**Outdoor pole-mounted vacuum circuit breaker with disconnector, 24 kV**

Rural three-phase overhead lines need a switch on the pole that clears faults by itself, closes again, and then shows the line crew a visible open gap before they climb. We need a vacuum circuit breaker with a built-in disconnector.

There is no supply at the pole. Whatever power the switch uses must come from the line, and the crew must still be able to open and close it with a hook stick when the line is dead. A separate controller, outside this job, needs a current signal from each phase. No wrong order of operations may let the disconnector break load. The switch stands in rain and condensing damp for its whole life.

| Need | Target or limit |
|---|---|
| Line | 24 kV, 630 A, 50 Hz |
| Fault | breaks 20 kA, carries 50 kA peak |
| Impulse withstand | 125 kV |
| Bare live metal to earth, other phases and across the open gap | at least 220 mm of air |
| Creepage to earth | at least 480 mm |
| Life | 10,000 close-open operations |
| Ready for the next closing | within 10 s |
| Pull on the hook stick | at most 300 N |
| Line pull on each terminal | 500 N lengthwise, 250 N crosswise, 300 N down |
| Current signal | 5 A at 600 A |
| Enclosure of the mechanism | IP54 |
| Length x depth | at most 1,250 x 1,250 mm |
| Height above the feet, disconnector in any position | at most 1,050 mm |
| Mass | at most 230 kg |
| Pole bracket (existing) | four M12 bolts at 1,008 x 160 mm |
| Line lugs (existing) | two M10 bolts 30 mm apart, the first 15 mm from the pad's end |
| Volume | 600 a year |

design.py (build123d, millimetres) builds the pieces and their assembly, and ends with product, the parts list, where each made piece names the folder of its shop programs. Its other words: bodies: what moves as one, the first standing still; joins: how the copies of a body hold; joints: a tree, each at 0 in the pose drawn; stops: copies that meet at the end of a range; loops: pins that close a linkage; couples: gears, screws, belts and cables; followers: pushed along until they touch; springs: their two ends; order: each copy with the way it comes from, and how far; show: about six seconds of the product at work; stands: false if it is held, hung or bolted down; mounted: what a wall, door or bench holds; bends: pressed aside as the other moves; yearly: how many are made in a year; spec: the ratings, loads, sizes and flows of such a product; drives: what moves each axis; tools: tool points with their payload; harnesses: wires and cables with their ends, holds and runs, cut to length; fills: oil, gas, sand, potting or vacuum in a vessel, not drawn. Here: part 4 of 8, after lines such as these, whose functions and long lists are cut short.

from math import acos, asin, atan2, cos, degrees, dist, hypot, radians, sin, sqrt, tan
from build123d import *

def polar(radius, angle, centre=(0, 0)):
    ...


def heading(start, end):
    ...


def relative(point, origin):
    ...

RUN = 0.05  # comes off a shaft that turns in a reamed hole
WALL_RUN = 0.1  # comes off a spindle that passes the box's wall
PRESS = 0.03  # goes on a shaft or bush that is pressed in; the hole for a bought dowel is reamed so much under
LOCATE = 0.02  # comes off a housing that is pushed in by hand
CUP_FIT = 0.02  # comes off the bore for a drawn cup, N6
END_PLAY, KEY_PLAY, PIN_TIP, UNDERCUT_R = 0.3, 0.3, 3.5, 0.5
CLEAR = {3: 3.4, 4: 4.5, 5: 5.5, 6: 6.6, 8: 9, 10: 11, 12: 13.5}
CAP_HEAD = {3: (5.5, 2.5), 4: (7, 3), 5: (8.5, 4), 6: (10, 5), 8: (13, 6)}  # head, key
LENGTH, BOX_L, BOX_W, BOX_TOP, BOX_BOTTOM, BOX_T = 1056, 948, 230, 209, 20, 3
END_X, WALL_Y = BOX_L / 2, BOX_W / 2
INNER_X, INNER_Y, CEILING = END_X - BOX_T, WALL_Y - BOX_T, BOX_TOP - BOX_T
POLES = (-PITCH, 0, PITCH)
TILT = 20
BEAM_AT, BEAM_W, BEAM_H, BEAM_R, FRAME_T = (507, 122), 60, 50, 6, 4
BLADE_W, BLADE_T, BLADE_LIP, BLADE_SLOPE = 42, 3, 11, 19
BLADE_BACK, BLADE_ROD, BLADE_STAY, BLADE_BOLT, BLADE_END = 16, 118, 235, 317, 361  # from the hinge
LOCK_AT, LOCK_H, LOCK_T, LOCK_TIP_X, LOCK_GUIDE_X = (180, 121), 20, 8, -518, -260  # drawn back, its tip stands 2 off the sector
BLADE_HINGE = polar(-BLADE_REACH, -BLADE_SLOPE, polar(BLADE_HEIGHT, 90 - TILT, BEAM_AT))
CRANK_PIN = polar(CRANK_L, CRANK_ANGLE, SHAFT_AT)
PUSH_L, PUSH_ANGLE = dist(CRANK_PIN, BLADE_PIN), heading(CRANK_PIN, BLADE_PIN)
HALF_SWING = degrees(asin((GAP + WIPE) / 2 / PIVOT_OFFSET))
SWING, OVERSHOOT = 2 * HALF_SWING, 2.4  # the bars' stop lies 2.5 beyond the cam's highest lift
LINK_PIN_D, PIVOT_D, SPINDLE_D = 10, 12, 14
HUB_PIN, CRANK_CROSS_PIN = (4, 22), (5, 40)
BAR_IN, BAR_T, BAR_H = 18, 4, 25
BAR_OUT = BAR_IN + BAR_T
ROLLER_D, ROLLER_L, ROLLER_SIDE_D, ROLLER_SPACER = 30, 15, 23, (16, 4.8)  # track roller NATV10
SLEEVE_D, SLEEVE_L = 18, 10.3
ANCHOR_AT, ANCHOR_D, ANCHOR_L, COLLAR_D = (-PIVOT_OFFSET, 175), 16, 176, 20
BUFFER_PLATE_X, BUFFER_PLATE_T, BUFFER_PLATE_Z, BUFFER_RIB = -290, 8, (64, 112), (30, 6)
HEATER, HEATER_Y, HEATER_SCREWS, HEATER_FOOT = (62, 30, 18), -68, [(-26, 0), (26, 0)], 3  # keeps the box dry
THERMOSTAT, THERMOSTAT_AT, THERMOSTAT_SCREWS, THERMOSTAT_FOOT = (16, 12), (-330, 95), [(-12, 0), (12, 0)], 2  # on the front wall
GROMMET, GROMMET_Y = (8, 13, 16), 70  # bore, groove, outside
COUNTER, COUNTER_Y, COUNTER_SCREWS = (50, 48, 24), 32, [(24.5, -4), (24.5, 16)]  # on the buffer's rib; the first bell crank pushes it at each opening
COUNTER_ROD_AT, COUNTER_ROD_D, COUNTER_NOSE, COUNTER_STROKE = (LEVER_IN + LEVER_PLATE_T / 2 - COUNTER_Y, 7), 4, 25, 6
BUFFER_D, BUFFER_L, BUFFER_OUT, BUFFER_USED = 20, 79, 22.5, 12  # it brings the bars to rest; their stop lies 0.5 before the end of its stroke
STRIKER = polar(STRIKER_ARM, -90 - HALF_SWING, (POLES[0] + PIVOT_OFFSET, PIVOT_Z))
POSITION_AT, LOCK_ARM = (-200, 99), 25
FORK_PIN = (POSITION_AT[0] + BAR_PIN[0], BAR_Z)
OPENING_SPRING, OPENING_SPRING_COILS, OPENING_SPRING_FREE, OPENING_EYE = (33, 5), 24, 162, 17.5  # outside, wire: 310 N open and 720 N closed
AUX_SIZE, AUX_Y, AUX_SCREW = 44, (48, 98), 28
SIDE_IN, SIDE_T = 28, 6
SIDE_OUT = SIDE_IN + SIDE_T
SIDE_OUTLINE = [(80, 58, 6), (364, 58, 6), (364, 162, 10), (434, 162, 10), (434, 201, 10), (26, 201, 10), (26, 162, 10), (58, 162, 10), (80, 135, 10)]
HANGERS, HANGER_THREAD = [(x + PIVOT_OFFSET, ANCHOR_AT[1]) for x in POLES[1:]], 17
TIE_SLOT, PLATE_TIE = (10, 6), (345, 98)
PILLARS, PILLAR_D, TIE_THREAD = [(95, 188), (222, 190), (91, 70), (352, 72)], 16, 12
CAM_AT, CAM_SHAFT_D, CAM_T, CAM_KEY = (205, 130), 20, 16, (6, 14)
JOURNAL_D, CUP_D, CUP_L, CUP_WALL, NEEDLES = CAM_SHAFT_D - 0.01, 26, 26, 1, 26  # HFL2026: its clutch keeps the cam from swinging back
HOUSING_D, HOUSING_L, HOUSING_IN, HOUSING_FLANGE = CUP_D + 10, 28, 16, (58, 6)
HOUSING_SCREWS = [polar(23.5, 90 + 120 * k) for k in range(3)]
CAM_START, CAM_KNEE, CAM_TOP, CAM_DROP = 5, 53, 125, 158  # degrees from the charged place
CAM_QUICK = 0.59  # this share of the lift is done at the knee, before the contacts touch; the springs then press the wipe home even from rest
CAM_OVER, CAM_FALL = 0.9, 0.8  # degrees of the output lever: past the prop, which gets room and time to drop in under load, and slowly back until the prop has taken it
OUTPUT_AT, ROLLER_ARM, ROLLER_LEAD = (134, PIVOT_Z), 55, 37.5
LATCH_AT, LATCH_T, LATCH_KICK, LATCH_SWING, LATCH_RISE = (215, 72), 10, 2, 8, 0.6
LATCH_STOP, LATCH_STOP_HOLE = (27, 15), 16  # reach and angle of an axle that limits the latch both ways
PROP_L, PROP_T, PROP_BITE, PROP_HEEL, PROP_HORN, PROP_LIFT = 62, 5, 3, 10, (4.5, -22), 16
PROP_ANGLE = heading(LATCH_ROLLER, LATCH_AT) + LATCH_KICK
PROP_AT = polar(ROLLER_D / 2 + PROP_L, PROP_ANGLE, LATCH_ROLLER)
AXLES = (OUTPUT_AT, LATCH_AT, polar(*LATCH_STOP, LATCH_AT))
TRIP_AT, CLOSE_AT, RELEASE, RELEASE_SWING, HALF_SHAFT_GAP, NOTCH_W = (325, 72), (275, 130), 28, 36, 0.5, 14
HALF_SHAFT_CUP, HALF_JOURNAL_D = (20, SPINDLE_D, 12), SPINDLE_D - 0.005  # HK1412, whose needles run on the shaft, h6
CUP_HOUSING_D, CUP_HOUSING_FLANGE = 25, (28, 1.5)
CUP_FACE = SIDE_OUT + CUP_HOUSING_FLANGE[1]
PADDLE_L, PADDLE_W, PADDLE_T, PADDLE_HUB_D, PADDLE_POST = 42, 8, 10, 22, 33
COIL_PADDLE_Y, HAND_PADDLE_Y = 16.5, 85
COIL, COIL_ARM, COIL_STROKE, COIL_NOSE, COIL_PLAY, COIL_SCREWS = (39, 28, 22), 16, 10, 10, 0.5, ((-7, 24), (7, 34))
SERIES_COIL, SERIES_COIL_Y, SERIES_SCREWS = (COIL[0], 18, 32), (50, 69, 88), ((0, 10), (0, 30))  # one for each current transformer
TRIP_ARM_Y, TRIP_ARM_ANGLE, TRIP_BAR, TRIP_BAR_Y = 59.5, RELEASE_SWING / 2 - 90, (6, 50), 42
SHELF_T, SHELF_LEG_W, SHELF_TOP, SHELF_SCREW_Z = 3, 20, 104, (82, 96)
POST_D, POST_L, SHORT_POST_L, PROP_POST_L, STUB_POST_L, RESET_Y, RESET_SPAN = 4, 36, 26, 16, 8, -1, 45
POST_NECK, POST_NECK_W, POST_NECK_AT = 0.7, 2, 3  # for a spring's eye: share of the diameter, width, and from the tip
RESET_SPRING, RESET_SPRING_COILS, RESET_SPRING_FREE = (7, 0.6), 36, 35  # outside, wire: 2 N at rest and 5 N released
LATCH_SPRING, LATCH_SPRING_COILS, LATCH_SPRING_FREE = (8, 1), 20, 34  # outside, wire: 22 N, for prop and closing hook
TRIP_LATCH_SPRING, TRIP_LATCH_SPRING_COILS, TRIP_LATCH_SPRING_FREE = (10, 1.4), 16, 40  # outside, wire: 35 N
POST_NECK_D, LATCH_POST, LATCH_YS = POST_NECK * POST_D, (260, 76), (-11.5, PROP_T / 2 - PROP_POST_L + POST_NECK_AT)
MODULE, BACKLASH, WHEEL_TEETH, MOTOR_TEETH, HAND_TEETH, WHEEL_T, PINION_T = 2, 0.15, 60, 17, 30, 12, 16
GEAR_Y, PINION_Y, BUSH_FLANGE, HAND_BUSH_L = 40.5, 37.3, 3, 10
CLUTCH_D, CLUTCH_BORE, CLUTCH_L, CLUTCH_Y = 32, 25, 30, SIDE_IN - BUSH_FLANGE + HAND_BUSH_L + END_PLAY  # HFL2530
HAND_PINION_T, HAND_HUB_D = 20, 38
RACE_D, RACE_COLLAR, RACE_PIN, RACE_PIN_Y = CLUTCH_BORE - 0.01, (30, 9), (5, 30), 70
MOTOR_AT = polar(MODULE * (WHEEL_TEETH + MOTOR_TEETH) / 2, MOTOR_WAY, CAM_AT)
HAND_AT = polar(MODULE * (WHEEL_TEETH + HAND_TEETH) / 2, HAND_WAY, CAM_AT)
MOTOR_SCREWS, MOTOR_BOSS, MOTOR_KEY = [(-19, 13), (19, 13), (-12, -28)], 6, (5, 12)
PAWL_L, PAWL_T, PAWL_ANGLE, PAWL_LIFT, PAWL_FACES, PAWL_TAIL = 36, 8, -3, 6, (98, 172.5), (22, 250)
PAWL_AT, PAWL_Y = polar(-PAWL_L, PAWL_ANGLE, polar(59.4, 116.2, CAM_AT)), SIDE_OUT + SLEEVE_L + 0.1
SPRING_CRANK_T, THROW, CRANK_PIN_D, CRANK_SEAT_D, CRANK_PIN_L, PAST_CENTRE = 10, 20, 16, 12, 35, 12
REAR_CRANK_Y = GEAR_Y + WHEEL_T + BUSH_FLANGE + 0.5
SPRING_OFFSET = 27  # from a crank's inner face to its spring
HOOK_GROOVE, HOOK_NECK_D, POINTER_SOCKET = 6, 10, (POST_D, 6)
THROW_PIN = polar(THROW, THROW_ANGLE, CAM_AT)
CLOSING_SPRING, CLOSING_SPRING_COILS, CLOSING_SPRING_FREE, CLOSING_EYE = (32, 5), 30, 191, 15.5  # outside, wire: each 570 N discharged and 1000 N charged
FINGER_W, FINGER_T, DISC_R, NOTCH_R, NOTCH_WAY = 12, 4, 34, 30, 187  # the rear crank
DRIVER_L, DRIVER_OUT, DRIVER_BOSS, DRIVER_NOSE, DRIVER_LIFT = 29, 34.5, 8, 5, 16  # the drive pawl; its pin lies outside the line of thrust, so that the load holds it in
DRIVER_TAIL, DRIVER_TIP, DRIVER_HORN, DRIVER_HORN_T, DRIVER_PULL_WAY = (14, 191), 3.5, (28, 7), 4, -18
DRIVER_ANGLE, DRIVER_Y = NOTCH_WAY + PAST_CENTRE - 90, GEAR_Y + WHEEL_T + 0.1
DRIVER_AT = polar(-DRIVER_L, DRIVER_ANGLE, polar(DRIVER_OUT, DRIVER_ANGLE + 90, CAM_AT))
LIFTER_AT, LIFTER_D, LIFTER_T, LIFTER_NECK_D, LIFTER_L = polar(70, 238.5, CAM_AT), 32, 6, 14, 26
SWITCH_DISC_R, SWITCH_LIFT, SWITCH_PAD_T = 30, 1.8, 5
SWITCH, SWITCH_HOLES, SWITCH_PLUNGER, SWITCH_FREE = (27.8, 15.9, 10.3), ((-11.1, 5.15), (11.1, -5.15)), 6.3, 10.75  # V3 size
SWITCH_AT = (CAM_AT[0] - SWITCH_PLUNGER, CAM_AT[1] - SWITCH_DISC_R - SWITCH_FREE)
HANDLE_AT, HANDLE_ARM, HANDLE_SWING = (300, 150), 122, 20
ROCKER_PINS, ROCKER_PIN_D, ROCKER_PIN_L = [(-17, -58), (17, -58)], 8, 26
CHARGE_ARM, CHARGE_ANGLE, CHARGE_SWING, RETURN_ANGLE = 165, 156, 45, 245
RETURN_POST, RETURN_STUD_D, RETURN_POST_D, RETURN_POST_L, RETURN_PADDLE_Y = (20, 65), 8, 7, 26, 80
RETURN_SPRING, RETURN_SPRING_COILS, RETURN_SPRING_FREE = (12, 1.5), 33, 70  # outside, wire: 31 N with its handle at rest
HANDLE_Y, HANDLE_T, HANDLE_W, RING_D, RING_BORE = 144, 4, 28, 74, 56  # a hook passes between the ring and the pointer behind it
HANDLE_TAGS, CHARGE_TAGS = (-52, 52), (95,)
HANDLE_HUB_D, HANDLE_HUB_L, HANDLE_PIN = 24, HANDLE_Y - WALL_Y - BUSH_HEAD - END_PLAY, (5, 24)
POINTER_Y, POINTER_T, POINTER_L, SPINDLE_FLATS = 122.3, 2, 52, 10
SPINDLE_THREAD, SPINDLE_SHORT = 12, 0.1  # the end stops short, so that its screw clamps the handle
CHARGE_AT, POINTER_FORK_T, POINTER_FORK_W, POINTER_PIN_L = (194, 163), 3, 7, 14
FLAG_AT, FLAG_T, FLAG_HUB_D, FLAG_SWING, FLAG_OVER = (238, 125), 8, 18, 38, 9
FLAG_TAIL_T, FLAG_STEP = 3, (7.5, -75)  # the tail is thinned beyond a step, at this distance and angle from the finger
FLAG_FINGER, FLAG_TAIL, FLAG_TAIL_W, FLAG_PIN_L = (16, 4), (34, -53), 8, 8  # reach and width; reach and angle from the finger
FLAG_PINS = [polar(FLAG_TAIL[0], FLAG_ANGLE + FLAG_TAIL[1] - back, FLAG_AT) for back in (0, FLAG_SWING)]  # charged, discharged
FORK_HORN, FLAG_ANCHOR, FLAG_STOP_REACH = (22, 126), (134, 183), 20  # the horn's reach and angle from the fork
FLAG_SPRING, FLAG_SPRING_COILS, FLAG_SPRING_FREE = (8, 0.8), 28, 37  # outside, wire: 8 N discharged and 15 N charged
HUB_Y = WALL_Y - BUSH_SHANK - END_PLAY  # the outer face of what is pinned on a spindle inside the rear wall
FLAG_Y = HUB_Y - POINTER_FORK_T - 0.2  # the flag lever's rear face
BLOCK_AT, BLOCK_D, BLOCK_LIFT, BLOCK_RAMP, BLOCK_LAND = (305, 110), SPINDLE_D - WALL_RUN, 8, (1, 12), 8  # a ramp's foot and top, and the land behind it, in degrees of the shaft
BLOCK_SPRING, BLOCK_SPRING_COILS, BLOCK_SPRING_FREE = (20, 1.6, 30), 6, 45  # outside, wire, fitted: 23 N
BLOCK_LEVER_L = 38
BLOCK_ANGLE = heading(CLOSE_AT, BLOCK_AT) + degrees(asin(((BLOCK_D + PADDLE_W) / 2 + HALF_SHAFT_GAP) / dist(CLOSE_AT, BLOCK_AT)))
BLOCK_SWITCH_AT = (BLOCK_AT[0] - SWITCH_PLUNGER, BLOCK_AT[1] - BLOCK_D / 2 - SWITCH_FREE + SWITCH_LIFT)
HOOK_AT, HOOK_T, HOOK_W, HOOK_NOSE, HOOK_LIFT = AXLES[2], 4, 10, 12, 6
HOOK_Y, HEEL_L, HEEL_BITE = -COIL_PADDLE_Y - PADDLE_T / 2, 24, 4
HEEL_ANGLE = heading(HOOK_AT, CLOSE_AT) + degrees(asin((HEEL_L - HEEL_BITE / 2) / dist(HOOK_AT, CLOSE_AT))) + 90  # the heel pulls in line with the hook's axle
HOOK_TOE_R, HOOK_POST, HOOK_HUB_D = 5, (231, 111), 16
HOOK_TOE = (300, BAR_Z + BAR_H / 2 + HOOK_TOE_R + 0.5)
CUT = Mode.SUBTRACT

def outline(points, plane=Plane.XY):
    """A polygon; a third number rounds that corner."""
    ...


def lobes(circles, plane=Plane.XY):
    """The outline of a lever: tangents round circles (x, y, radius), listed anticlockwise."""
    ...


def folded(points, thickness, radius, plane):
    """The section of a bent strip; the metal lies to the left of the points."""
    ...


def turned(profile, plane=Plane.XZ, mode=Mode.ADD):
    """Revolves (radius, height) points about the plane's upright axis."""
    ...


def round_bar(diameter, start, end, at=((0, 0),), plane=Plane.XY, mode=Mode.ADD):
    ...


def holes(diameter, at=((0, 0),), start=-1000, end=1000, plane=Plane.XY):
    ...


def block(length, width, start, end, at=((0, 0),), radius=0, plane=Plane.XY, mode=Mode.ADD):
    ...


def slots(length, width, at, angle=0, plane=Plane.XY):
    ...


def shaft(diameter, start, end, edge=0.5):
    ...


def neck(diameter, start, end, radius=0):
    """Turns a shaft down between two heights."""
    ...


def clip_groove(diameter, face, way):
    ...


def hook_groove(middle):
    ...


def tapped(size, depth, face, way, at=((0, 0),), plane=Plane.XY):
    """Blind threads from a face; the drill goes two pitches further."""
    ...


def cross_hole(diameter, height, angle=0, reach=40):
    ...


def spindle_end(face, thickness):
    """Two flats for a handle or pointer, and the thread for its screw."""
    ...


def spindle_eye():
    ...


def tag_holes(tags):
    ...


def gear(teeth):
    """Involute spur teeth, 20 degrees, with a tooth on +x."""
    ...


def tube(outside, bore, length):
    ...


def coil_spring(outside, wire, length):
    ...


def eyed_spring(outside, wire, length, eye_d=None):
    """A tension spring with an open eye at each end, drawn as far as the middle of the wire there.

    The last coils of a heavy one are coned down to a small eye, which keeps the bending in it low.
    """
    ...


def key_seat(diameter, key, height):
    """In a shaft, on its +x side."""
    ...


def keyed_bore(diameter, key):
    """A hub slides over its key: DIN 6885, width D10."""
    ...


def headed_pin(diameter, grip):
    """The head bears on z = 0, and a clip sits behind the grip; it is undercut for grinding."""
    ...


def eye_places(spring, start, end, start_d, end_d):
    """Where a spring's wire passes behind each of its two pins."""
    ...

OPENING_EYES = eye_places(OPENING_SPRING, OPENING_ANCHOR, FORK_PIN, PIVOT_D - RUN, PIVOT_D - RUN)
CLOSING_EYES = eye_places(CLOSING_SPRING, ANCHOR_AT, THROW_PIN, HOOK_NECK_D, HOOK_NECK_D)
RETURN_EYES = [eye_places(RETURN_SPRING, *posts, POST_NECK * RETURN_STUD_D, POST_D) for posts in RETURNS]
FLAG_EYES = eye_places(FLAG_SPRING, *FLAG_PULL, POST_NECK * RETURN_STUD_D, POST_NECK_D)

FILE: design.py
def make_opening_spring():
    return eyed_spring(*OPENING_SPRING, dist(*OPENING_EYES), OPENING_EYE)


def make_closing_spring():
    return eyed_spring(*CLOSING_SPRING, dist(*CLOSING_EYES), CLOSING_EYE)


def make_reset_spring():
    return eyed_spring(*RESET_SPRING, dist(*RESET_EYES[0]))


def make_latch_spring():
    return eyed_spring(*LATCH_SPRING, dist(*LATCH_EYES))


def make_trip_latch_spring():
    """It lifts the latch's tail past the trip half-shaft, even when that has sprung back and the prop lies on the roller."""
    return eyed_spring(*TRIP_LATCH_SPRING, dist(*TRIP_LATCH_EYES))


def make_flag_spring():
    return eyed_spring(*FLAG_SPRING, dist(*FLAG_EYES))


def make_block_spring():
    return coil_spring(*BLOCK_SPRING)


def make_return_spring():
    """One lifts the charging handle, the other centres the switching handle."""
    return eyed_spring(*RETURN_SPRING, dist(*RETURN_EYES[0]))


def make_buffer_plate():
    low, high = BUFFER_PLATE_Z
    with BuildPart() as piece:
        block(2 * INNER_Y, high - low, 0, BUFFER_PLATE_T, [(0, (low + high) / 2 - STRIKER[1])])
        holes(BUFFER_D)
        holes(GROMMET[1], [(-GROMMET_Y, 0)])
        holes(4, [(x - HEATER_Y, y) for x, y in HEATER_SCREWS])
    return piece.part


def make_buffer_rib():
    """Welded along the plate's upper edge."""
    width, thickness = BUFFER_RIB
    with BuildPart() as piece:
        block(width, 2 * INNER_Y, 0, thickness)
        holes(CLEAR[3], [(x - width / 2, COUNTER_Y + y) for x, y in COUNTER_SCREWS])
    return piece.part

def make_counter_case():
    """Its rod comes out at x = 0; the window looks down beside the rib."""
    length, width, height = COUNTER
    with BuildPart() as piece:
        block(length, width, 0, height, [(length / 2, 0)], 2)
        block(8, 30, 0, 1.5, [(length - 9, 0)], 1, mode=CUT)
        holes(COUNTER_ROD_D + 0.1, [COUNTER_ROD_AT], end=COUNTER_NOSE, plane=Plane.YZ)
        holes(3, COUNTER_SCREWS, end=8)
    return piece.part


def make_counter_rod():
    radius, end = COUNTER_ROD_D / 2, COUNTER_NOSE - COUNTER_STROKE
    with BuildPart() as piece:
        turned([(0, -COUNTER_NOSE), (radius, -COUNTER_NOSE, 0.9 * radius), (radius, end), (0, end)], Plane((0, *COUNTER_ROD_AT), x_dir=(0, 1, 0), z_dir=(0, 0, -1)))
    return piece.part


def make_heater():
    """A PTC element in a finned aluminium body."""
    length, width, height = HEATER
    with BuildPart() as piece:
        block(length, width, 0, HEATER_FOOT, radius=3)
        block(length - 20, width, 0, height)
        block(3, width, height / 2, height, [(x, 0) for x in range(-15, 16, 6)], mode=CUT)
        holes(CLEAR[4], HEATER_SCREWS)
    return piece.part


def make_thermostat():
    diameter, height = THERMOSTAT
    with BuildPart() as piece:
        block(2 * diameter, diameter + 2, 0, THERMOSTAT_FOOT, radius=6)
        shaft(diameter, 1, height)
        holes(CLEAR[3], THERMOSTAT_SCREWS)
    return piece.part


def make_grommet(sizes, plate):
    bore, groove, outside = (d / 2 for d in sizes)
    lip = 2
    with BuildPart() as piece:
        turned([(bore, -lip), (outside, -lip, 1.5), (outside, 0), (groove, 0), (groove, plate), (outside, plate), (outside, plate + lip, 1.5), (bore, plate + lip)])
    return piece.part


def make_buffer_body():
    with BuildPart() as piece:
        shaft(BUFFER_D, -BUFFER_L, 0, 1)
        holes(6.4, start=-30)
    return piece.part


def make_buffer_rod():
    with BuildPart() as piece:
        round_bar(6.3, -15, BUFFER_OUT - 1)
        shaft(15, BUFFER_OUT - 7, BUFFER_OUT)
    return piece.part


FORK_Y, AUX_PIN_Y = BAR_OUT + END_PLAY, AUX_Y[0] - 6
LOCK_LEVER_Y = LOCK_T / 2 + 1 - LOCK_AT[0]
POSITION_PINS = [FORK_Y + PADDLE_T / 2, AUX_PIN_Y, LOCK_LEVER_Y + PADDLE_T / 2]


def make_position_spindle():
    """Crosses the box: pointer behind, auxiliary switch and fork inside, lock lever in front."""
    with BuildPart() as piece:
        shaft(SPINDLE_D - WALL_RUN, LOCK_LEVER_Y, POINTER_Y + POINTER_T - SPINDLE_SHORT, 0.3)
        spindle_end(POINTER_Y, POINTER_T)
        for side in (-1, 1):
            clip_groove(SPINDLE_D, side * HUB_Y, -side)
        for y in POSITION_PINS:
            cross_hole(HUB_PIN[0], y, 90)
    return piece.part


def pinned_eye():
    holes(SPINDLE_D)
    cross_hole(HUB_PIN[0], PADDLE_T / 2, 90)


def make_position_fork():
    reach = dist(POSITION_AT, FORK_PIN)
    with BuildPart() as piece:
        extrude(outline([(-12, -12, 10), (15, -12), (30, -16), (reach + 6, -16, 2), (reach + 6, 16, 2), (30, 16), (15, 12), (-12, 12, 10)]), PADDLE_T)
        slots(40, SLEEVE_D + 0.2, [(reach + 6, 0)])
        pinned_eye()
    return piece.part


def make_lock_lever():
    with BuildPart() as piece:
        extrude(lobes([(0, 0, 12), (LOCK_ARM, 0, 9)]), PADDLE_T)
        holes(ROCKER_PIN_D - PRESS, [(LOCK_ARM, 0)])
        pinned_eye()
    return piece.part


def make_aux_switch_case():
    """z is the product's y; two legs stand on the rear wall."""
    legs = [(side * AUX_SCREW, 0) for side in (-1, 1)]
    with BuildPart() as piece:
        block(AUX_SIZE, AUX_SIZE, *AUX_Y, radius=6)
        block(2 * AUX_SCREW, 12, AUX_Y[1] - 4, AUX_Y[1])
        round_bar(14, AUX_Y[1] - 4, INNER_Y, legs)
        holes(5, legs, start=INNER_Y - 11)
        holes(20.2)
    return piece.part


def make_aux_switch_rotor():
    with BuildPart() as piece:
        round_bar(20, AUX_PIN_Y, AUX_Y[1])
        round_bar(24, AUX_PIN_Y - 5, AUX_Y[0] - END_PLAY)
        holes(SPINDLE_D)
        cross_hole(HUB_PIN[0], AUX_PIN_Y, 90)
    return piece.part


# ---- Spring mechanism
TRIP_HOOK, CLOSE_HOOK = polar(PADDLE_POST, 90, TRIP_AT), polar(PADDLE_POST, 0, CLOSE_AT)
PAWL_HOOK = polar(PAWL_TAIL[0], PAWL_TAIL[1] + PAWL_ANGLE, PAWL_AT)
PROP_HOOK = polar(hypot(*PROP_HORN), heading((0, 0), PROP_HORN) + PROP_ANGLE, PROP_AT)
RESETS = [(polar(RESET_SPAN, way, hook), hook) for hook, way in ((TRIP_HOOK, 186), (CLOSE_HOOK, 85), (PAWL_HOOK, 180))]  # fixed post, moving post
LATCH_PULLS = [(polar(RESET_SPAN, way, hook), hook) for hook, way in ((LATCH_POST, 90), (PROP_HOOK, 21))]
RESET_EYES = [eye_places(RESET_SPRING, *posts, POST_NECK_D, POST_NECK_D) for posts in RESETS]
TRIP_LATCH_EYES, LATCH_EYES = [eye_places(spring, *posts, POST_NECK_D, POST_NECK_D) for spring, posts in zip((TRIP_LATCH_SPRING, LATCH_SPRING), LATCH_PULLS)]
*FRONT_POSTS, PAWL_POST = [post for post, _ in LATCH_PULLS + RESETS]
DRIVER_HOOK = polar(hypot(*DRIVER_HORN), heading((0, 0), DRIVER_HORN) + DRIVER_ANGLE, DRIVER_AT)
DRIVER_PULL, HOOK_PULL = [(polar(RESET_SPAN, way, hook), hook) for hook, way in ((DRIVER_HOOK, DRIVER_ANGLE + DRIVER_PULL_WAY), (HOOK_POST, 90))]
DRIVER_SPRING_Y, HOOK_SPRING_Y = [y + STUB_POST_L - POST_NECK_AT for y in (DRIVER_Y, HOOK_Y)]
HOUSING_HOLES = [(CAM_AT[0] + dx, CAM_AT[1] + dz) for dx, dz in HOUSING_SCREWS]
COILS = [((TRIP_AT[0] - PADDLE_W / 2 - COIL_NOSE, TRIP_AT[1] + COIL_ARM), 0), ((CLOSE_AT[0] + COIL_ARM, CLOSE_AT[1] + PADDLE_W / 2 + COIL_NOSE), -90)]  # face, way
COIL_HOLES = [polar(across, way + 90, polar(-back, way, face)) for face, way in COILS for across, back in COIL_SCREWS]
MOTOR_HOLES = [(MOTOR_AT[0] + dx, MOTOR_AT[1] + dz) for dx, dz in MOTOR_SCREWS]
SWITCH_SCREWS = [(x + dx, z + dz) for x, z in (SWITCH_AT, BLOCK_SWITCH_AT) for dx, dz in SWITCH_HOLES]
PINION_CLIP_Y = PINION_Y + PINION_T + END_PLAY
TRIP_BAR_AT = polar(COIL_ARM, TRIP_ARM_ANGLE, TRIP_AT)
SERIES_FACE = (TRIP_BAR_AT[0] + TRIP_BAR[0] / 2 + COIL_NOSE - COIL_PLAY, TRIP_BAR_AT[1])
SHELF_Z, SHELF_END = SERIES_FACE[1] - SERIES_COIL[2] / 2 - SHELF_T, SERIES_FACE[0] + SERIES_COIL[0]  # its underside
SHELF_SCREWS = [(SHELF_END - SHELF_LEG_W / 2, z) for z in SHELF_SCREW_Z]
SERIES_HOLES = [(SERIES_FACE[0] + back, y) for y in SERIES_COIL_Y for _, back in SERIES_SCREWS]


def side_plate():
    """Its two ears are bolted to the hangers."""
    extrude(outline(SIDE_OUTLINE), SIDE_T)
    round_bar(CUP_HOUSING_D + 2 * SIDE_T, 0, SIDE_T, [TRIP_AT])
    holes(HOUSING_D, [CAM_AT])
    holes(CLEAR[5], HOUSING_HOLES)
    holes(SPINDLE_D + 6, [MOTOR_AT])
    holes(CUP_HOUSING_D, [TRIP_AT, CLOSE_AT])
    holes(PIVOT_D, [*AXLES, PAWL_AT])
    holes(CLEAR[8], PILLARS)
    holes(CLEAR[10], HANGERS)


def make_front_plate():
    with BuildPart() as piece:
        side_plate()
        holes(CLEAR[5], MOTOR_HOLES)
        holes(POST_D - PRESS, [*FRONT_POSTS, HOOK_PULL[0]])
        holes(3, SWITCH_SCREWS)
        holes(SPINDLE_D, [BLOCK_AT])
        slots(*TIE_SLOT, [(PLATE_TIE[0], PLATE_TIE[1] + side * TIE_SLOT[1]) for side in (-1, 1)])
    return piece.part


def make_rear_plate():
    with BuildPart() as piece:
        block(2 * SHELF_LEG_W, 2 * SHELF_LEG_W, 0, SIDE_T, [(SHELF_END - SHELF_LEG_W, SHELF_TOP - SHELF_LEG_W)], 6)
        side_plate()
        holes(SPINDLE_D + 6, [HAND_AT])
        holes(LINK_PIN_D, [HANDLE_AT])
        holes(CLEAR[3], COIL_HOLES)
        holes(6, [LIFTER_AT])
        holes(5, SHELF_SCREWS)
        holes(POST_D - PRESS, [PAWL_POST])
    return piece.part


def make_hanger():
    """It passes through both cheeks of a pole, so that the mechanism's thrust does not go through the box's top."""
    with BuildPart() as piece:
        shaft(ANCHOR_D - RUN, -SIDE_IN, SIDE_IN)
        shaft(COLLAR_D, -BAR_IN, BAR_IN)
        for side in (-1, 1):
            tapped(10, HANGER_THREAD, side * SIDE_IN, -side)
    return piece.part


def make_bearing_housing():
    """It slips into a side plate, which leaves its bore as it was made; the screws in its flange take the clutch's torque."""
    with BuildPart() as piece:
        shaft(HOUSING_D - LOCATE, HOUSING_IN - HOUSING_L, HOUSING_IN)
        shaft(HOUSING_FLANGE[0], 0, HOUSING_FLANGE[1])
        holes(CUP_D - CUP_FIT)
        holes(5, HOUSING_SCREWS)
    return piece.part


def make_cup_housing():
    """It backs a half-shaft's drawn cup from end to end. Its flange lies between the side plate and the shaft's clip."""
    flange, thickness = CUP_HOUSING_FLANGE
    with BuildPart() as piece:
        round_bar(flange, 0, thickness)
        shaft(CUP_HOUSING_D - LOCATE, 0, HALF_SHAFT_CUP[2])
        holes(HALF_SHAFT_CUP[0] - CUP_FIT)
    return piece.part


def make_pillar():
    with BuildPart() as piece:
        shaft(PILLAR_D, -SIDE_IN, SIDE_IN)
        for side in (-1, 1):
            tapped(8, TIE_THREAD, side * SIDE_IN, -side)
    return piece.part


CRANK_FACES = (REAR_CRANK_Y + SPRING_CRANK_T, -GEAR_Y)  # the rear face of each crank
JOURNAL_END = SIDE_IN - HOUSING_IN + HOUSING_L


def make_cam_shaft():
    """z is the product's -y. Its middle is ground to h5, for the needles run on it."""
    with BuildPart() as piece:
        shaft(CAM_SHAFT_D - RUN, -CRANK_FACES[0], SPRING_CRANK_T - CRANK_FACES[1])
        round_bar(JOURNAL_D, -JOURNAL_END, JOURNAL_END)
        key_seat(CAM_SHAFT_D, CAM_KEY, 0)
        for face in CRANK_FACES:
            cross_hole(CRANK_CROSS_PIN[0], SPRING_CRANK_T / 2 - face, 90)
    return piece.part


def roller_on_cam(turn):
    """The roller's centre as the cam sees it, once the cam has turned so far clockwise from its charged place."""
    quick, slow = (min((turn - CAM_START) / (end - CAM_START), 1) for end in (CAM_KNEE, CAM_TOP))
    rise = CAM_QUICK * (1 - cos(radians(180 * quick))) / 2 + (1 - CAM_QUICK) * (7 * slow - slow**7) / 6
    fall = max(turn - CAM_TOP, 0) / (CAM_DROP - CAM_TOP)
    centre = polar(ROLLER_ARM, ROLLER_LEAD - 90 + HALF_SWING - rise * (SWING + CAM_OVER) + fall * CAM_FALL, OUTPUT_AT)
    return polar(dist(CAM_AT, centre), heading(CAM_AT, centre) + turn)


def cam_point(turn):
    return polar(ROLLER_D / 2, heading(roller_on_cam(turn), roller_on_cam(turn + 0.01)) + 90, roller_on_cam(turn))


def make_cam():
    """It drives the lever a little past the prop, sets it down on it and drops away, so that the breaker can trip at once."""
    flank = [cam_point(turn) for turn in range(CAM_START, CAM_TOP + 1, 3)]
    base, tip = hypot(*roller_on_cam(CAM_START)) - ROLLER_D / 2 - 0.2, cam_point(CAM_DROP)
    heel, toe = polar(base, heading((0, 0), tip)), polar(base, heading((0, 0), flank[0]) - 10)
    with BuildPart() as piece:
        with BuildSketch():
            with BuildLine():
                Spline(*flank)
                ThreePointArc(flank[-1], cam_point((CAM_TOP + CAM_DROP) / 2), tip)
                Line(tip, heel)
                ThreePointArc(heel, polar(base, 120), toe)
                Line(toe, flank[0])
            face = make_face()
            fillet(face.vertices().sort_by_distance(heel)[0], 9)
        extrude(amount=CAM_T)
        keyed_bore(CAM_SHAFT_D, CAM_KEY)
    return piece.part


def make_cam_sleeve():
    return tube(CUP_D + 4, CAM_SHAFT_D, SIDE_IN - HOUSING_IN - CAM_T / 2 - 0.2)


def crank_holes():
    holes(CAM_SHAFT_D)
    holes(CRANK_SEAT_D, [relative(THROW_PIN, CAM_AT)])
    cross_hole(CRANK_CROSS_PIN[0], SPRING_CRANK_T / 2, 90)


def make_rear_crank():
    """The wheel's drive pawl pushes it round by the notch in its rim; just past centre the finger lands on the closing half-shaft."""
    rest, floor_end = SPINDLE_D / 2, NOTCH_WAY + PAST_CENTRE + 3
    tip = sqrt((dist(CAM_AT, CLOSE_AT) - HALF_SHAFT_GAP) ** 2 - rest**2)
    with BuildPart() as piece:
        round_bar(2 * DISC_R, 0, SPRING_CRANK_T)
        extrude(outline([(0, rest), (tip, rest), (tip - 6, rest + FINGER_W, 3), (0, DISC_R - 1)]), FINGER_T)
        with BuildSketch():
            with BuildLine():
                floor = CenterArc((0, 0), NOTCH_R, NOTCH_WAY, floor_end - NOTCH_WAY)
                Polyline(floor @ 1, polar(DISC_R, floor_end + 90, polar(NOTCH_R, floor_end)), polar(2 * DISC_R, NOTCH_WAY), floor @ 0)
            make_face()
        extrude(amount=SPRING_CRANK_T, mode=CUT)
        crank_holes()
    return piece.part


def make_front_crank():
    """Its lobe presses the motor's cut-off switch while the springs are charged."""
    with BuildPart() as piece:
        extrude(lobes([(0, 0, SWITCH_DISC_R), (0, 10 - SWITCH_DISC_R - SWITCH_LIFT, 10)]), SPRING_CRANK_T)
        crank_holes()
    return piece.part


def make_crank_pin():
    socket, floor = POINTER_SOCKET[0] / 2, CRANK_PIN_L - POINTER_SOCKET[1]
    with BuildPart() as piece:
        shaft(CRANK_SEAT_D + 2 * PRESS, 0, SPRING_CRANK_T + 1)
        shaft(CRANK_PIN_D, SPRING_CRANK_T, CRANK_PIN_L)
        hook_groove(SPRING_OFFSET)
        turned([(0, CRANK_PIN_L), (socket, CRANK_PIN_L), (socket, floor), (0, floor - socket / tan(radians(59)))], mode=CUT)
    return piece.part


def make_charging_wheel():
    with BuildPart() as piece:
        extrude(gear(WHEEL_TEETH), WHEEL_T)
        holes(CAM_SHAFT_D + 6)
        holes(LINK_PIN_D, [relative(DRIVER_AT, CAM_AT)])
        holes(POST_D - PRESS, [relative(DRIVER_PULL[0], CAM_AT)])
    return piece.part


def make_drive_pawl(horn=DRIVER_HORN_T):
    """It rides on the wheel. Once the springs are past centre, the lifter presses its tail in and its nose out of the notch, and motor or handle runs on free."""
    tip = NOTCH_R - DRIVER_OUT
    with BuildPart() as piece:
        extrude(lobes([(0, 0, DRIVER_BOSS), (*polar(*DRIVER_TAIL), DRIVER_TIP)]), PAWL_T)
        extrude(outline([(0, tip), (DRIVER_L, tip), (DRIVER_L, tip + DRIVER_NOSE), (0, DRIVER_BOSS - 1)]), PAWL_T)
        extrude(lobes([(DRIVER_L / 3, 2, 6), (*DRIVER_HORN, POST_D)], Plane.XY.offset(PAWL_T - horn)), horn)
        holes(LINK_PIN_D)
        holes(POST_D - PRESS, [DRIVER_HORN])
    return piece.part


def make_drive_pawl_pin():
    """Pressed into the pawl; it turns in the wheel."""
    grip = DRIVER_Y - GEAR_Y + END_PLAY
    with BuildPart() as piece:
        shaft(LINK_PIN_D + PRESS, 0, PAWL_T)
        shaft(LINK_PIN_D - RUN, -grip - PIN_TIP, 1)
        clip_groove(LINK_PIN_D, -grip, -1)
    return piece.part


def make_pawl_lifter():
    """Screwed to the rear plate; its head reaches in over the wheel's teeth, under the crank's finger."""
    with BuildPart() as piece:
        shaft(LIFTER_NECK_D, 0, LIFTER_L)
        shaft(LIFTER_D, LIFTER_L - LIFTER_T, LIFTER_L)
        holes(CLEAR[6])
        holes(CAP_HEAD[6][0] + 1, start=LIFTER_L - LIFTER_T + 1)
    return piece.part


def make_motor_pinion():
    with BuildPart() as piece:
        extrude(gear(MOTOR_TEETH), PINION_T)
        keyed_bore(SPINDLE_D, MOTOR_KEY)
    return piece.part


def hand_pinion_hub():
    radius = HAND_HUB_D / 2
    with BuildPart() as hub:
        turned([(0, 0), (radius + 2, 0), (radius + 2, HAND_PINION_T), (radius, HAND_PINION_T, 1), (radius, CLUTCH_L), (0, CLUTCH_L)])
    return hub.part


def make_hand_pinion():
    """It runs on two rows of needles; the roller clutch between them takes the charging handle's down stroke only."""
    hub = hand_pinion_hub()
    with BuildPart() as piece:
        extrude(gear(HAND_TEETH), HAND_PINION_T)
        add(hub)
        holes(CLUTCH_D - CUP_FIT)
    return piece.part


def make_clutch_race():
    """Pinned on the charging spindle; the clutch's rollers run on it, h6, and its collar keeps the pinion on."""
    shoulder = CLUTCH_L + END_PLAY
    with BuildPart() as piece:
        shaft(RACE_D, 0, shoulder + 1)
        shaft(RACE_COLLAR[0], shoulder, shoulder + RACE_COLLAR[1])
        with Locations((0, 0, shoulder - UNDERCUT_R)):
            Torus(RACE_D / 2, UNDERCUT_R, mode=CUT)
        holes(SPINDLE_D)
        cross_hole(RACE_PIN[0], RACE_PIN_Y - CLUTCH_Y, 90)
    return piece.part


def make_holding_pawl():
    """It drops between the wheel's teeth, and holds the springs while the charging handle goes back."""
    tip, tail, (nose, under) = (PAWL_L, 0), polar(*PAWL_TAIL), PAWL_FACES
    with BuildPart() as piece:
        extrude(lobes([(0, 0, 11), (*tail, 5.5)]), PAWL_T)
        extrude(outline([(0, -10), (*polar(16, under, tip), 12), tip, (*polar(8, nose, tip), 3), (0, 10.5)]), PAWL_T)
        holes(PIVOT_D)
        holes(POST_D - PRESS, [tail])
    return piece.part


def mesh_angle(teeth, way):
    """Turns a pinion that stands this way from the wheel into mesh."""
    return way + 180 + (180 + way * WHEEL_TEETH) / teeth


LATCH_STOP_EYE = polar(LATCH_STOP[0], LATCH_STOP[1] + (LATCH_SWING - LATCH_RISE) / 2)


def make_trip_latch():
    """It carries the prop in its fork. The thrust passes just above its pivot, so it kicks out once the half-shaft lets its tail go."""
    prop, rest, (x, y) = relative(PROP_AT, LATCH_AT), SPINDLE_D / 2, LATCH_STOP_EYE
    tip = sqrt((dist(LATCH_AT, TRIP_AT) - HALF_SHAFT_GAP) ** 2 - rest**2)
    fork = Plane((*prop, LATCH_T / 2), x_dir=(*polar(1, PROP_ANGLE), 0))
    tail = [(tip - 14, rest - 4), (tip - 10, rest, 5), (tip, rest), (tip - 2, rest + 9, 2)]
    with BuildPart() as piece:
        extrude(outline([*tail, (x + 18, y + 4, 10), (x + 4, y + 15, 13), (0, 11, 20), (prop[0] - 11, prop[1] + 10, 10), (prop[0] - 11, prop[1] - 13, 10)]), LATCH_T)
        block(2 * PROP_L, PROP_L, -(PROP_T + END_PLAY) / 2, (PROP_T + END_PLAY) / 2, [(PROP_HEEL - PROP_L, 0)], plane=fork, mode=CUT)
        holes(PIVOT_D)
        holes(LINK_PIN_D, [prop])
        holes(LATCH_STOP_HOLE, [LATCH_STOP_EYE])
        holes(POST_D - PRESS, [relative(LATCH_POST, LATCH_AT)])
    return piece.part


def make_prop():
    """A light strut that rides on the latch roller and drops behind it. Its nose is an arc about its pin, and its heel stops in the latch's fork."""
    boss, foot = PROP_HEEL - 1, PROP_HORN[1] - 5
    with BuildPart() as piece:
        extrude(outline([(-PROP_L, -PROP_BITE), (-10, -6, 6), (-1, foot, 4), (PROP_HEEL, foot, 4), (PROP_HEEL, -4), (0, boss), (-PROP_L, 5)]), PROP_T)
        round_bar(2 * boss, 0, PROP_T)
        round_bar(2 * PROP_L, 0, PROP_T, mode=Mode.INTERSECT)
        holes(LINK_PIN_D)
        holes(POST_D - PRESS, [PROP_HORN])
    return piece.part


def make_prop_pin():
    return headed_pin(LINK_PIN_D, LATCH_T)


def half_shaft(notch_y, levers):
    """z is the product's -y. It is cut to its axis where the latch passes, and drawn as it holds."""
    with BuildPart() as piece:
        shaft(SPINDLE_D - RUN, -HAND_PADDLE_Y - PADDLE_T / 2, CUP_FACE + PIN_TIP)
        round_bar(HALF_JOURNAL_D, -CUP_FACE - END_PLAY, CUP_FACE + END_PLAY)
        block(SPINDLE_D, 2 * SPINDLE_D, -notch_y - NOTCH_W / 2, NOTCH_W / 2 - notch_y, [(-SPINDLE_D / 2, 0)], plane=Plane.XY.rotated((0, 0, RELEASE)), mode=CUT)
        for side in (-1, 1):
            clip_groove(SPINDLE_D, side * (CUP_FACE + END_PLAY), side)
        for _, y, angle in levers:
            cross_hole(HUB_PIN[0], -y, angle + 90)
    return piece.part


PADDLES = [(TRIP_AT, COIL_PADDLE_Y, 90), (TRIP_AT, HAND_PADDLE_Y, 90), (CLOSE_AT, COIL_PADDLE_Y, 0), (CLOSE_AT, HAND_PADDLE_Y, -90), (HAND_AT, RETURN_PADDLE_Y, RETURN_ANGLE)]
TRIP_LEVERS, CLOSE_LEVERS = [*PADDLES[:2], (TRIP_AT, TRIP_ARM_Y, TRIP_ARM_ANGLE)], [*PADDLES[2:4], (CLOSE_AT, -COIL_PADDLE_Y, BLOCK_ANGLE)]


def make_trip_shaft():
    return half_shaft(0, TRIP_LEVERS)


def make_close_shaft():
    return half_shaft(REAR_CRANK_Y + SPRING_CRANK_T / 2, CLOSE_LEVERS)


def paddle(length=PADDLE_L):
    round_bar(PADDLE_HUB_D, 0, PADDLE_T)
    block(length, PADDLE_W, 0, PADDLE_T, [(length / 2, 0)], 1.5)


def make_block_lever():
    """With the block rod under its arm or the closing hook over its heel, neither coil nor handle can turn the closing half-shaft."""
    with BuildPart() as piece:
        paddle(BLOCK_LEVER_L)
        block(HEEL_L, PADDLE_W, 0, PADDLE_T, [(HEEL_L / 2, 0)], 0.5, Plane.XY.rotated((0, 0, HEEL_ANGLE - BLOCK_ANGLE)))
        pinned_eye()
    return piece.part


def make_closing_hook():
    """It bars a second closing while the breaker is closed. If the half-shaft is still held over, its nose waits on the heel's end."""
    heel = Plane((*relative(CLOSE_AT, HOOK_AT), 0), x_dir=(*polar(1, HEEL_ANGLE), 0))
    nose, back, face = HEEL_L - HEEL_BITE, HEEL_L + HOOK_W, -PADDLE_W / 2 - HALF_SHAFT_GAP
    root, (toe_x, toe_y) = sqrt(dist(HOOK_AT, CLOSE_AT) ** 2 - (HEEL_L - HEEL_BITE / 2) ** 2), relative(HOOK_TOE, HOOK_AT)
    arm = [(back - 2, root), (nose - 6, root), (HEEL_L, root / 3, 20), (HEEL_L, face, 0.5), (nose, face), (nose, face - HOOK_NOSE, 2), (back, face - HOOK_NOSE, 8), (back, root / 2, 20)]
    tail = [(0, -8), (toe_x - HOOK_TOE_R, -10, 3), *[(toe_x + side * HOOK_TOE_R, toe_y - HOOK_TOE_R, HOOK_TOE_R - 0.5) for side in (-1, 1)], (toe_x + HOOK_TOE_R, -2, 5), (0, 6)]
    with BuildPart() as piece:
        round_bar(HOOK_HUB_D + 7, 0, HOOK_T)
        extrude(outline(arm, heel), HOOK_T)
        extrude(outline(tail), HOOK_T)
        extrude(lobes([(*relative(HOOK_POST, HOOK_AT), POST_D), (0, HOOK_POST[1] - HOOK_AT[1] - 8, 6)]), HOOK_T)
        holes(HOOK_HUB_D)
        holes(POST_D - PRESS, [relative(HOOK_POST, HOOK_AT)])
    return piece.part


def make_hook_hub():
    """Pressed into the closing hook; z = 0 lies on the hook's rear face, and it runs between the front plate and the trip latch."""
    face = HOOK_Y + HOOK_T
    with BuildPart() as piece:
        round_bar(SLEEVE_D, face + LATCH_T / 2 + 0.2, 0)
        shaft(HOOK_HUB_D + PRESS, -1, face + SIDE_IN - 0.1)
        holes(PIVOT_D)
    return piece.part


def make_paddle():
    with BuildPart() as piece:
        paddle()
        holes(POST_D - PRESS, [(PADDLE_POST, 0)])
        pinned_eye()
    return piece.part


def make_return_post():
    """Pressed into the charging spindle's paddle; the return spring's eye lies in its groove."""
    with BuildPart() as piece:
        shaft(POST_D, 0, PADDLE_T + 1, 0.3)
        shaft(RETURN_POST_D, PADDLE_T, RETURN_POST_L, 0.3)
        neck(POST_D, *[RETURN_POST_L - POST_NECK_AT + side * POST_NECK_W / 2 for side in (-1, 1)])
    return piece.part


PADDLE_SLOT = (HUB_PIN[1] * sin(radians(RELEASE_SWING / 2)) + HUB_PIN[0] * cos(radians(RELEASE_SWING / 2)) + RUN, 5)


def make_hand_paddle():
    """It drives its half-shaft by the cross pin, but the pin's slot lets a coil turn the shaft alone."""
    middle = -RELEASE_SWING / 2
    with BuildPart() as piece:
        paddle()
        holes(SPINDLE_D)
        slots(*PADDLE_SLOT, [(0, PADDLE_T / 2)], plane=Plane((0, 0, 0), x_dir=(*polar(1, middle), 0), z_dir=(*polar(1, middle - 90), 0)))
    return piece.part


def make_trip_arm():
    """It carries the bar that any of the three overcurrent coils can push."""
    with BuildPart() as piece:
        extrude(lobes([(0, 0, PADDLE_HUB_D / 2), (COIL_ARM, 0, 6.5)]), PADDLE_T)
        holes(TRIP_BAR[0] - PRESS, [(COIL_ARM, 0)])
        pinned_eye()
    return piece.part


def make_coil_shelf():
    """An angle on the rear plate, under the overcurrent coils."""
    section = [(SIDE_OUT, SHELF_TOP), (SIDE_OUT, SHELF_Z), (SERIES_COIL_Y[-1] + SERIES_COIL[1] / 2, SHELF_Z)]
    start, leg, heel = SERIES_FACE[0], SHELF_END - SHELF_LEG_W, SHELF_Z + 24
    with BuildPart() as piece:
        extrude(folded(section, SHELF_T, SHELF_T, Plane.YZ.offset(start)), SERIES_COIL[0])
        extrude(outline([(start, heel), (leg, heel, 5), (leg, SHELF_TOP), (start, SHELF_TOP)], Plane.XZ), -WALL_Y, mode=CUT)
        holes(CLEAR[5], SHELF_SCREWS, plane=Plane.XZ)
        holes(CLEAR[3], SERIES_HOLES)
    return piece.part


def make_coil_frame(sizes, axis, screws):
    """It pushes toward +x, with its axis so high above the face that it is screwed to."""
    length, width, height = sizes
    with BuildPart() as piece:
        block(length, width, 0, height, [(-length / 2, 0)], 1.5)
        holes(4.2, [(0, axis)], plane=Plane.YZ)
        holes(10.2, [(0, axis)], end=-8, plane=Plane.YZ)
        holes(3, [(-back, across) for across, back in screws], end=5)
    return piece.part


def make_coil_plunger():
    back = -COIL[0] - COIL_STROKE
    with BuildPart() as piece:
        turned([(0, back), (5, back), (5, -8 - COIL_STROKE), (2, -8 - COIL_STROKE), (2, COIL_NOSE - COIL_PLAY, 1.8), (0, COIL_NOSE - COIL_PLAY)], Plane((0, 0, 0), x_dir=(0, 1, 0), z_dir=(0, 0, -1)))
    return piece.part


def make_motor_case():
    """A worm gear motor on three bosses; z = 0 lies on the front plate."""
    with BuildPart() as piece:
        block(54, 84, MOTOR_BOSS, MOTOR_BOSS + 50, [(0, -16)], 10)
        round_bar(52, 20, 145, [(-30, MOTOR_BOSS + 25)], Plane.YZ)
        round_bar(11, 0, MOTOR_BOSS, MOTOR_SCREWS)
        holes(5, MOTOR_SCREWS, end=12)
        holes(SPINDLE_D + 0.1, end=30)
    return piece.part


def make_motor_shaft():
    clip = SIDE_OUT + PINION_CLIP_Y
    with BuildPart() as piece:
        shaft(SPINDLE_D - RUN, -clip - 3.5, 29.7)
        clip_groove(SPINDLE_D, -clip, -1)
        key_seat(SPINDLE_D, MOTOR_KEY, -SIDE_OUT - PINION_Y - PINION_T / 2)
    return piece.part


def make_switch_body():
    with BuildPart() as piece:
        block(*SWITCH[:2], 0, SWITCH[2], radius=2)
        holes(3.1, SWITCH_HOLES)
        block(3.2, 8, 3, SWITCH[2] - 3, [(SWITCH_PLUNGER, SWITCH[1] / 2 - 3)], mode=CUT)
    return piece.part

def make_switch_pad():
    with BuildPart() as piece:
        block(SWITCH[0] + 6, SWITCH[1] + 4, 0, SWITCH_PAD_T, [(0, 2)], 2)
        holes(CLEAR[3], SWITCH_HOLES)
    return piece.part


def make_switch_plunger():
    with BuildPart() as piece:
        block(3, 7, 3.1, SWITCH[2] - 3.1, [(SWITCH_PLUNGER, SWITCH_FREE - SWITCH_LIFT - 3.5)], 1.4)
    return piece.part


# ---- Handles and pointers
def make_switching_spindle():
    """z is the product's y; the inner end runs in the rear plate."""
    with BuildPart() as piece:
        shaft(SPINDLE_D - WALL_RUN, SIDE_IN, HANDLE_Y + HANDLE_T - SPINDLE_SHORT, 0.3)
        spindle_end(HANDLE_Y, HANDLE_T)
        neck(LINK_PIN_D - WALL_RUN, SIDE_IN, SIDE_OUT + END_PLAY)
        cross_hole(HUB_PIN[0], HUB_Y - PADDLE_T / 2)
        cross_hole(HUB_PIN[0], RETURN_PADDLE_Y, 90)
    return piece.part


def make_charging_spindle():
    """Hardened and tempered, for it takes the pull of the hook stick through two cross holes."""
    with BuildPart() as piece:
        shaft(SPINDLE_D - WALL_RUN, SIDE_IN - BUSH_FLANGE, HANDLE_Y + HANDLE_T, 0.3)
        clip_groove(SPINDLE_D, HUB_Y, -1)
        cross_hole(RACE_PIN[0], RACE_PIN_Y, 90)
        cross_hole(HUB_PIN[0], RETURN_PADDLE_Y, CHARGE_ANGLE - RETURN_ANGLE + 90)
        cross_hole(HANDLE_PIN[0], HANDLE_Y - HANDLE_HUB_L / 2, 90)
    return piece.part


def make_handle_hub():
    with BuildPart() as piece:
        round_bar(HANDLE_HUB_D, 0, HANDLE_HUB_L)
        holes(SPINDLE_D)
        cross_hole(HANDLE_PIN[0], HANDLE_HUB_L / 2, 90)
    return piece.part


def make_pointer_spindle():
    with BuildPart() as piece:
        shaft(SPINDLE_D - WALL_RUN, HUB_Y - POINTER_FORK_T, POINTER_Y + POINTER_T - SPINDLE_SHORT, 0.3)
        spindle_end(POINTER_Y, POINTER_T)
    return piece.part


def make_pointer_fork():
    """A spring on one prong keeps the other on the flag lever's pin, and so draws both back to discharged."""
    far, horn = dist(CHARGE_AT, FLAG_PINS[1]) + POST_D, polar(*FORK_HORN)
    with BuildPart() as piece:
        extrude(lobes([(0, 0, PADDLE_HUB_D / 2), (*horn, 5.5)]), POINTER_FORK_T)
        block(far, POINTER_FORK_W, 0, POINTER_FORK_T, [(far / 2, -(POST_D + POINTER_FORK_W) / 2)], 2)
        holes(SPINDLE_D)
        holes(POST_D - PRESS, [horn])
    return piece.part


def make_flag_lever():
    """The pin in the rear crank pin's end catches its finger only as the springs go over centre, and slips off it when they are released; it passes over the tail."""
    (reach, width), tail = FLAG_FINGER, polar(*FLAG_TAIL)
    with BuildPart() as piece:
        round_bar(FLAG_HUB_D, 0, FLAG_T)
        extrude(lobes([(0, 0, width / 2), (reach, 0, width / 2)]), FLAG_T)
        extrude(lobes([(0, 0, FLAG_TAIL_W / 2), (*tail, FLAG_TAIL_W / 2)]), FLAG_T)
        round_bar(POST_D + 2 * FLAG_TAIL_T, 0, FLAG_T, [tail])
        block(2 * FLAG_TAIL[0], 2 * FLAG_TAIL[0], FLAG_TAIL_T, FLAG_T, [(FLAG_STEP[0] + FLAG_TAIL[0], 0)], plane=Plane.XY.rotated((0, 0, FLAG_STEP[1])), mode=CUT)
        holes(LINK_PIN_D)
        holes(POST_D, [tail])
    return piece.part


FLAG_SHOULDER = WALL_Y - FLAG_Y


def make_flag_stud():
    """Welded into the rear wall, whose outer face is z = 0."""
    clip = FLAG_SHOULDER + FLAG_T + END_PLAY
    with BuildPart() as piece:
        shaft(RETURN_STUD_D, 0, BOX_T + 1)
        round_bar(SPINDLE_D, BOX_T, FLAG_SHOULDER)
        shaft(LINK_PIN_D - WALL_RUN, FLAG_SHOULDER - 1, clip + PIN_TIP)
        clip_groove(LINK_PIN_D, clip, 1)
    return piece.part


def make_rocker():
    """One pin turns the closing half-shaft, the other the trip half-shaft."""
    with BuildPart() as piece:
        extrude(lobes([(0, 0, 12), *[(*pin, 8) for pin in ROCKER_PINS]]), PADDLE_T)
        holes(SPINDLE_D)
        holes(ROCKER_PIN_D - PRESS, ROCKER_PINS)
        cross_hole(HUB_PIN[0], PADDLE_T / 2)
    return piece.part


def ring_handle(arms, tags):
    """A flat lever with a ring for the hook stick at the end of each arm."""
    rings = [(arm, 0) for arm in arms]
    extrude(lobes([(min(0, *arms), 0, HANDLE_W / 2), (max(arms), 0, HANDLE_W / 2)]), HANDLE_T)
    round_bar(RING_D, 0, HANDLE_T, rings)
    holes(RING_BORE, rings)
    tag_holes(tags)


def make_switching_handle():
    with BuildPart() as piece:
        ring_handle([-HANDLE_ARM, HANDLE_ARM], HANDLE_TAGS)
        spindle_eye()
    return piece.part


def make_charging_handle():
    with BuildPart() as piece:
        ring_handle([CHARGE_ARM], CHARGE_TAGS)
        holes(SPINDLE_D + 0.3)
    return piece.part


def make_pointer():
    with BuildPart() as piece:
        extrude(lobes([(0, 0, 14), (POINTER_L - 2, 0, 2)]), POINTER_T)
        spindle_eye()
    return piece.part


# ---- Places
def front(at, y, angle=0):
    """At (x, z): the piece's z points to the front, and its x lies at the angle as seen from there."""
    return Location(Plane((at[0], y, at[1]), x_dir=(cos(radians(angle)), 0, sin(radians(angle))), z_dir=(0, -1, 0)))


def rear(at, y, angle=0):
    """The same, with the piece's z to the rear."""
    return front(at, y, angle) * Rot(180, 0, 0)


def left(at, x, angle=0):
    """At (forward, up): the piece's z points to -x, and its x forward, lifted by the angle."""
    return Location(Plane((x, -at[0], at[1]), x_dir=(0, -cos(radians(angle)), sin(radians(angle))), z_dir=(-1, 0, 0)))


def right(at, x, angle=0):
    return left(at, x, angle) * Rot(180, 0, 0)


def down(x, y, z):
    return Pos(x, y, z) * Rot(180, 0, 0)


def hooked(eyes, y):
    """A tension spring from its first eye toward its second; the pins lie along y."""
    return front(eyes[0], y, heading(*eyes)) * Rot(0, 90, 0) * Rot(0, 0, 90)


SIDES = (-1, 1)
ENDS = [Rot(0, 0, 180), Location()]
POSTS = [Pos(x, -BEAM_AT[0], BEAM_AT[1]) * Rot(TILT, 0, 0) for x in POLES]
PUSH_RODS = [Pos(x, -CRANK_PIN[0], CRANK_PIN[1]) * Rot(90 - PUSH_ANGLE, 0, 0) for x in POLES]
BLADES = [left(BLADE_HINGE, x, -BLADE_SLOPE) for x in POLES]
BLADE_BOLTS = [blade * Pos(along, 0, 0) for blade in BLADES for along in (0, BLADE_BOLT)]
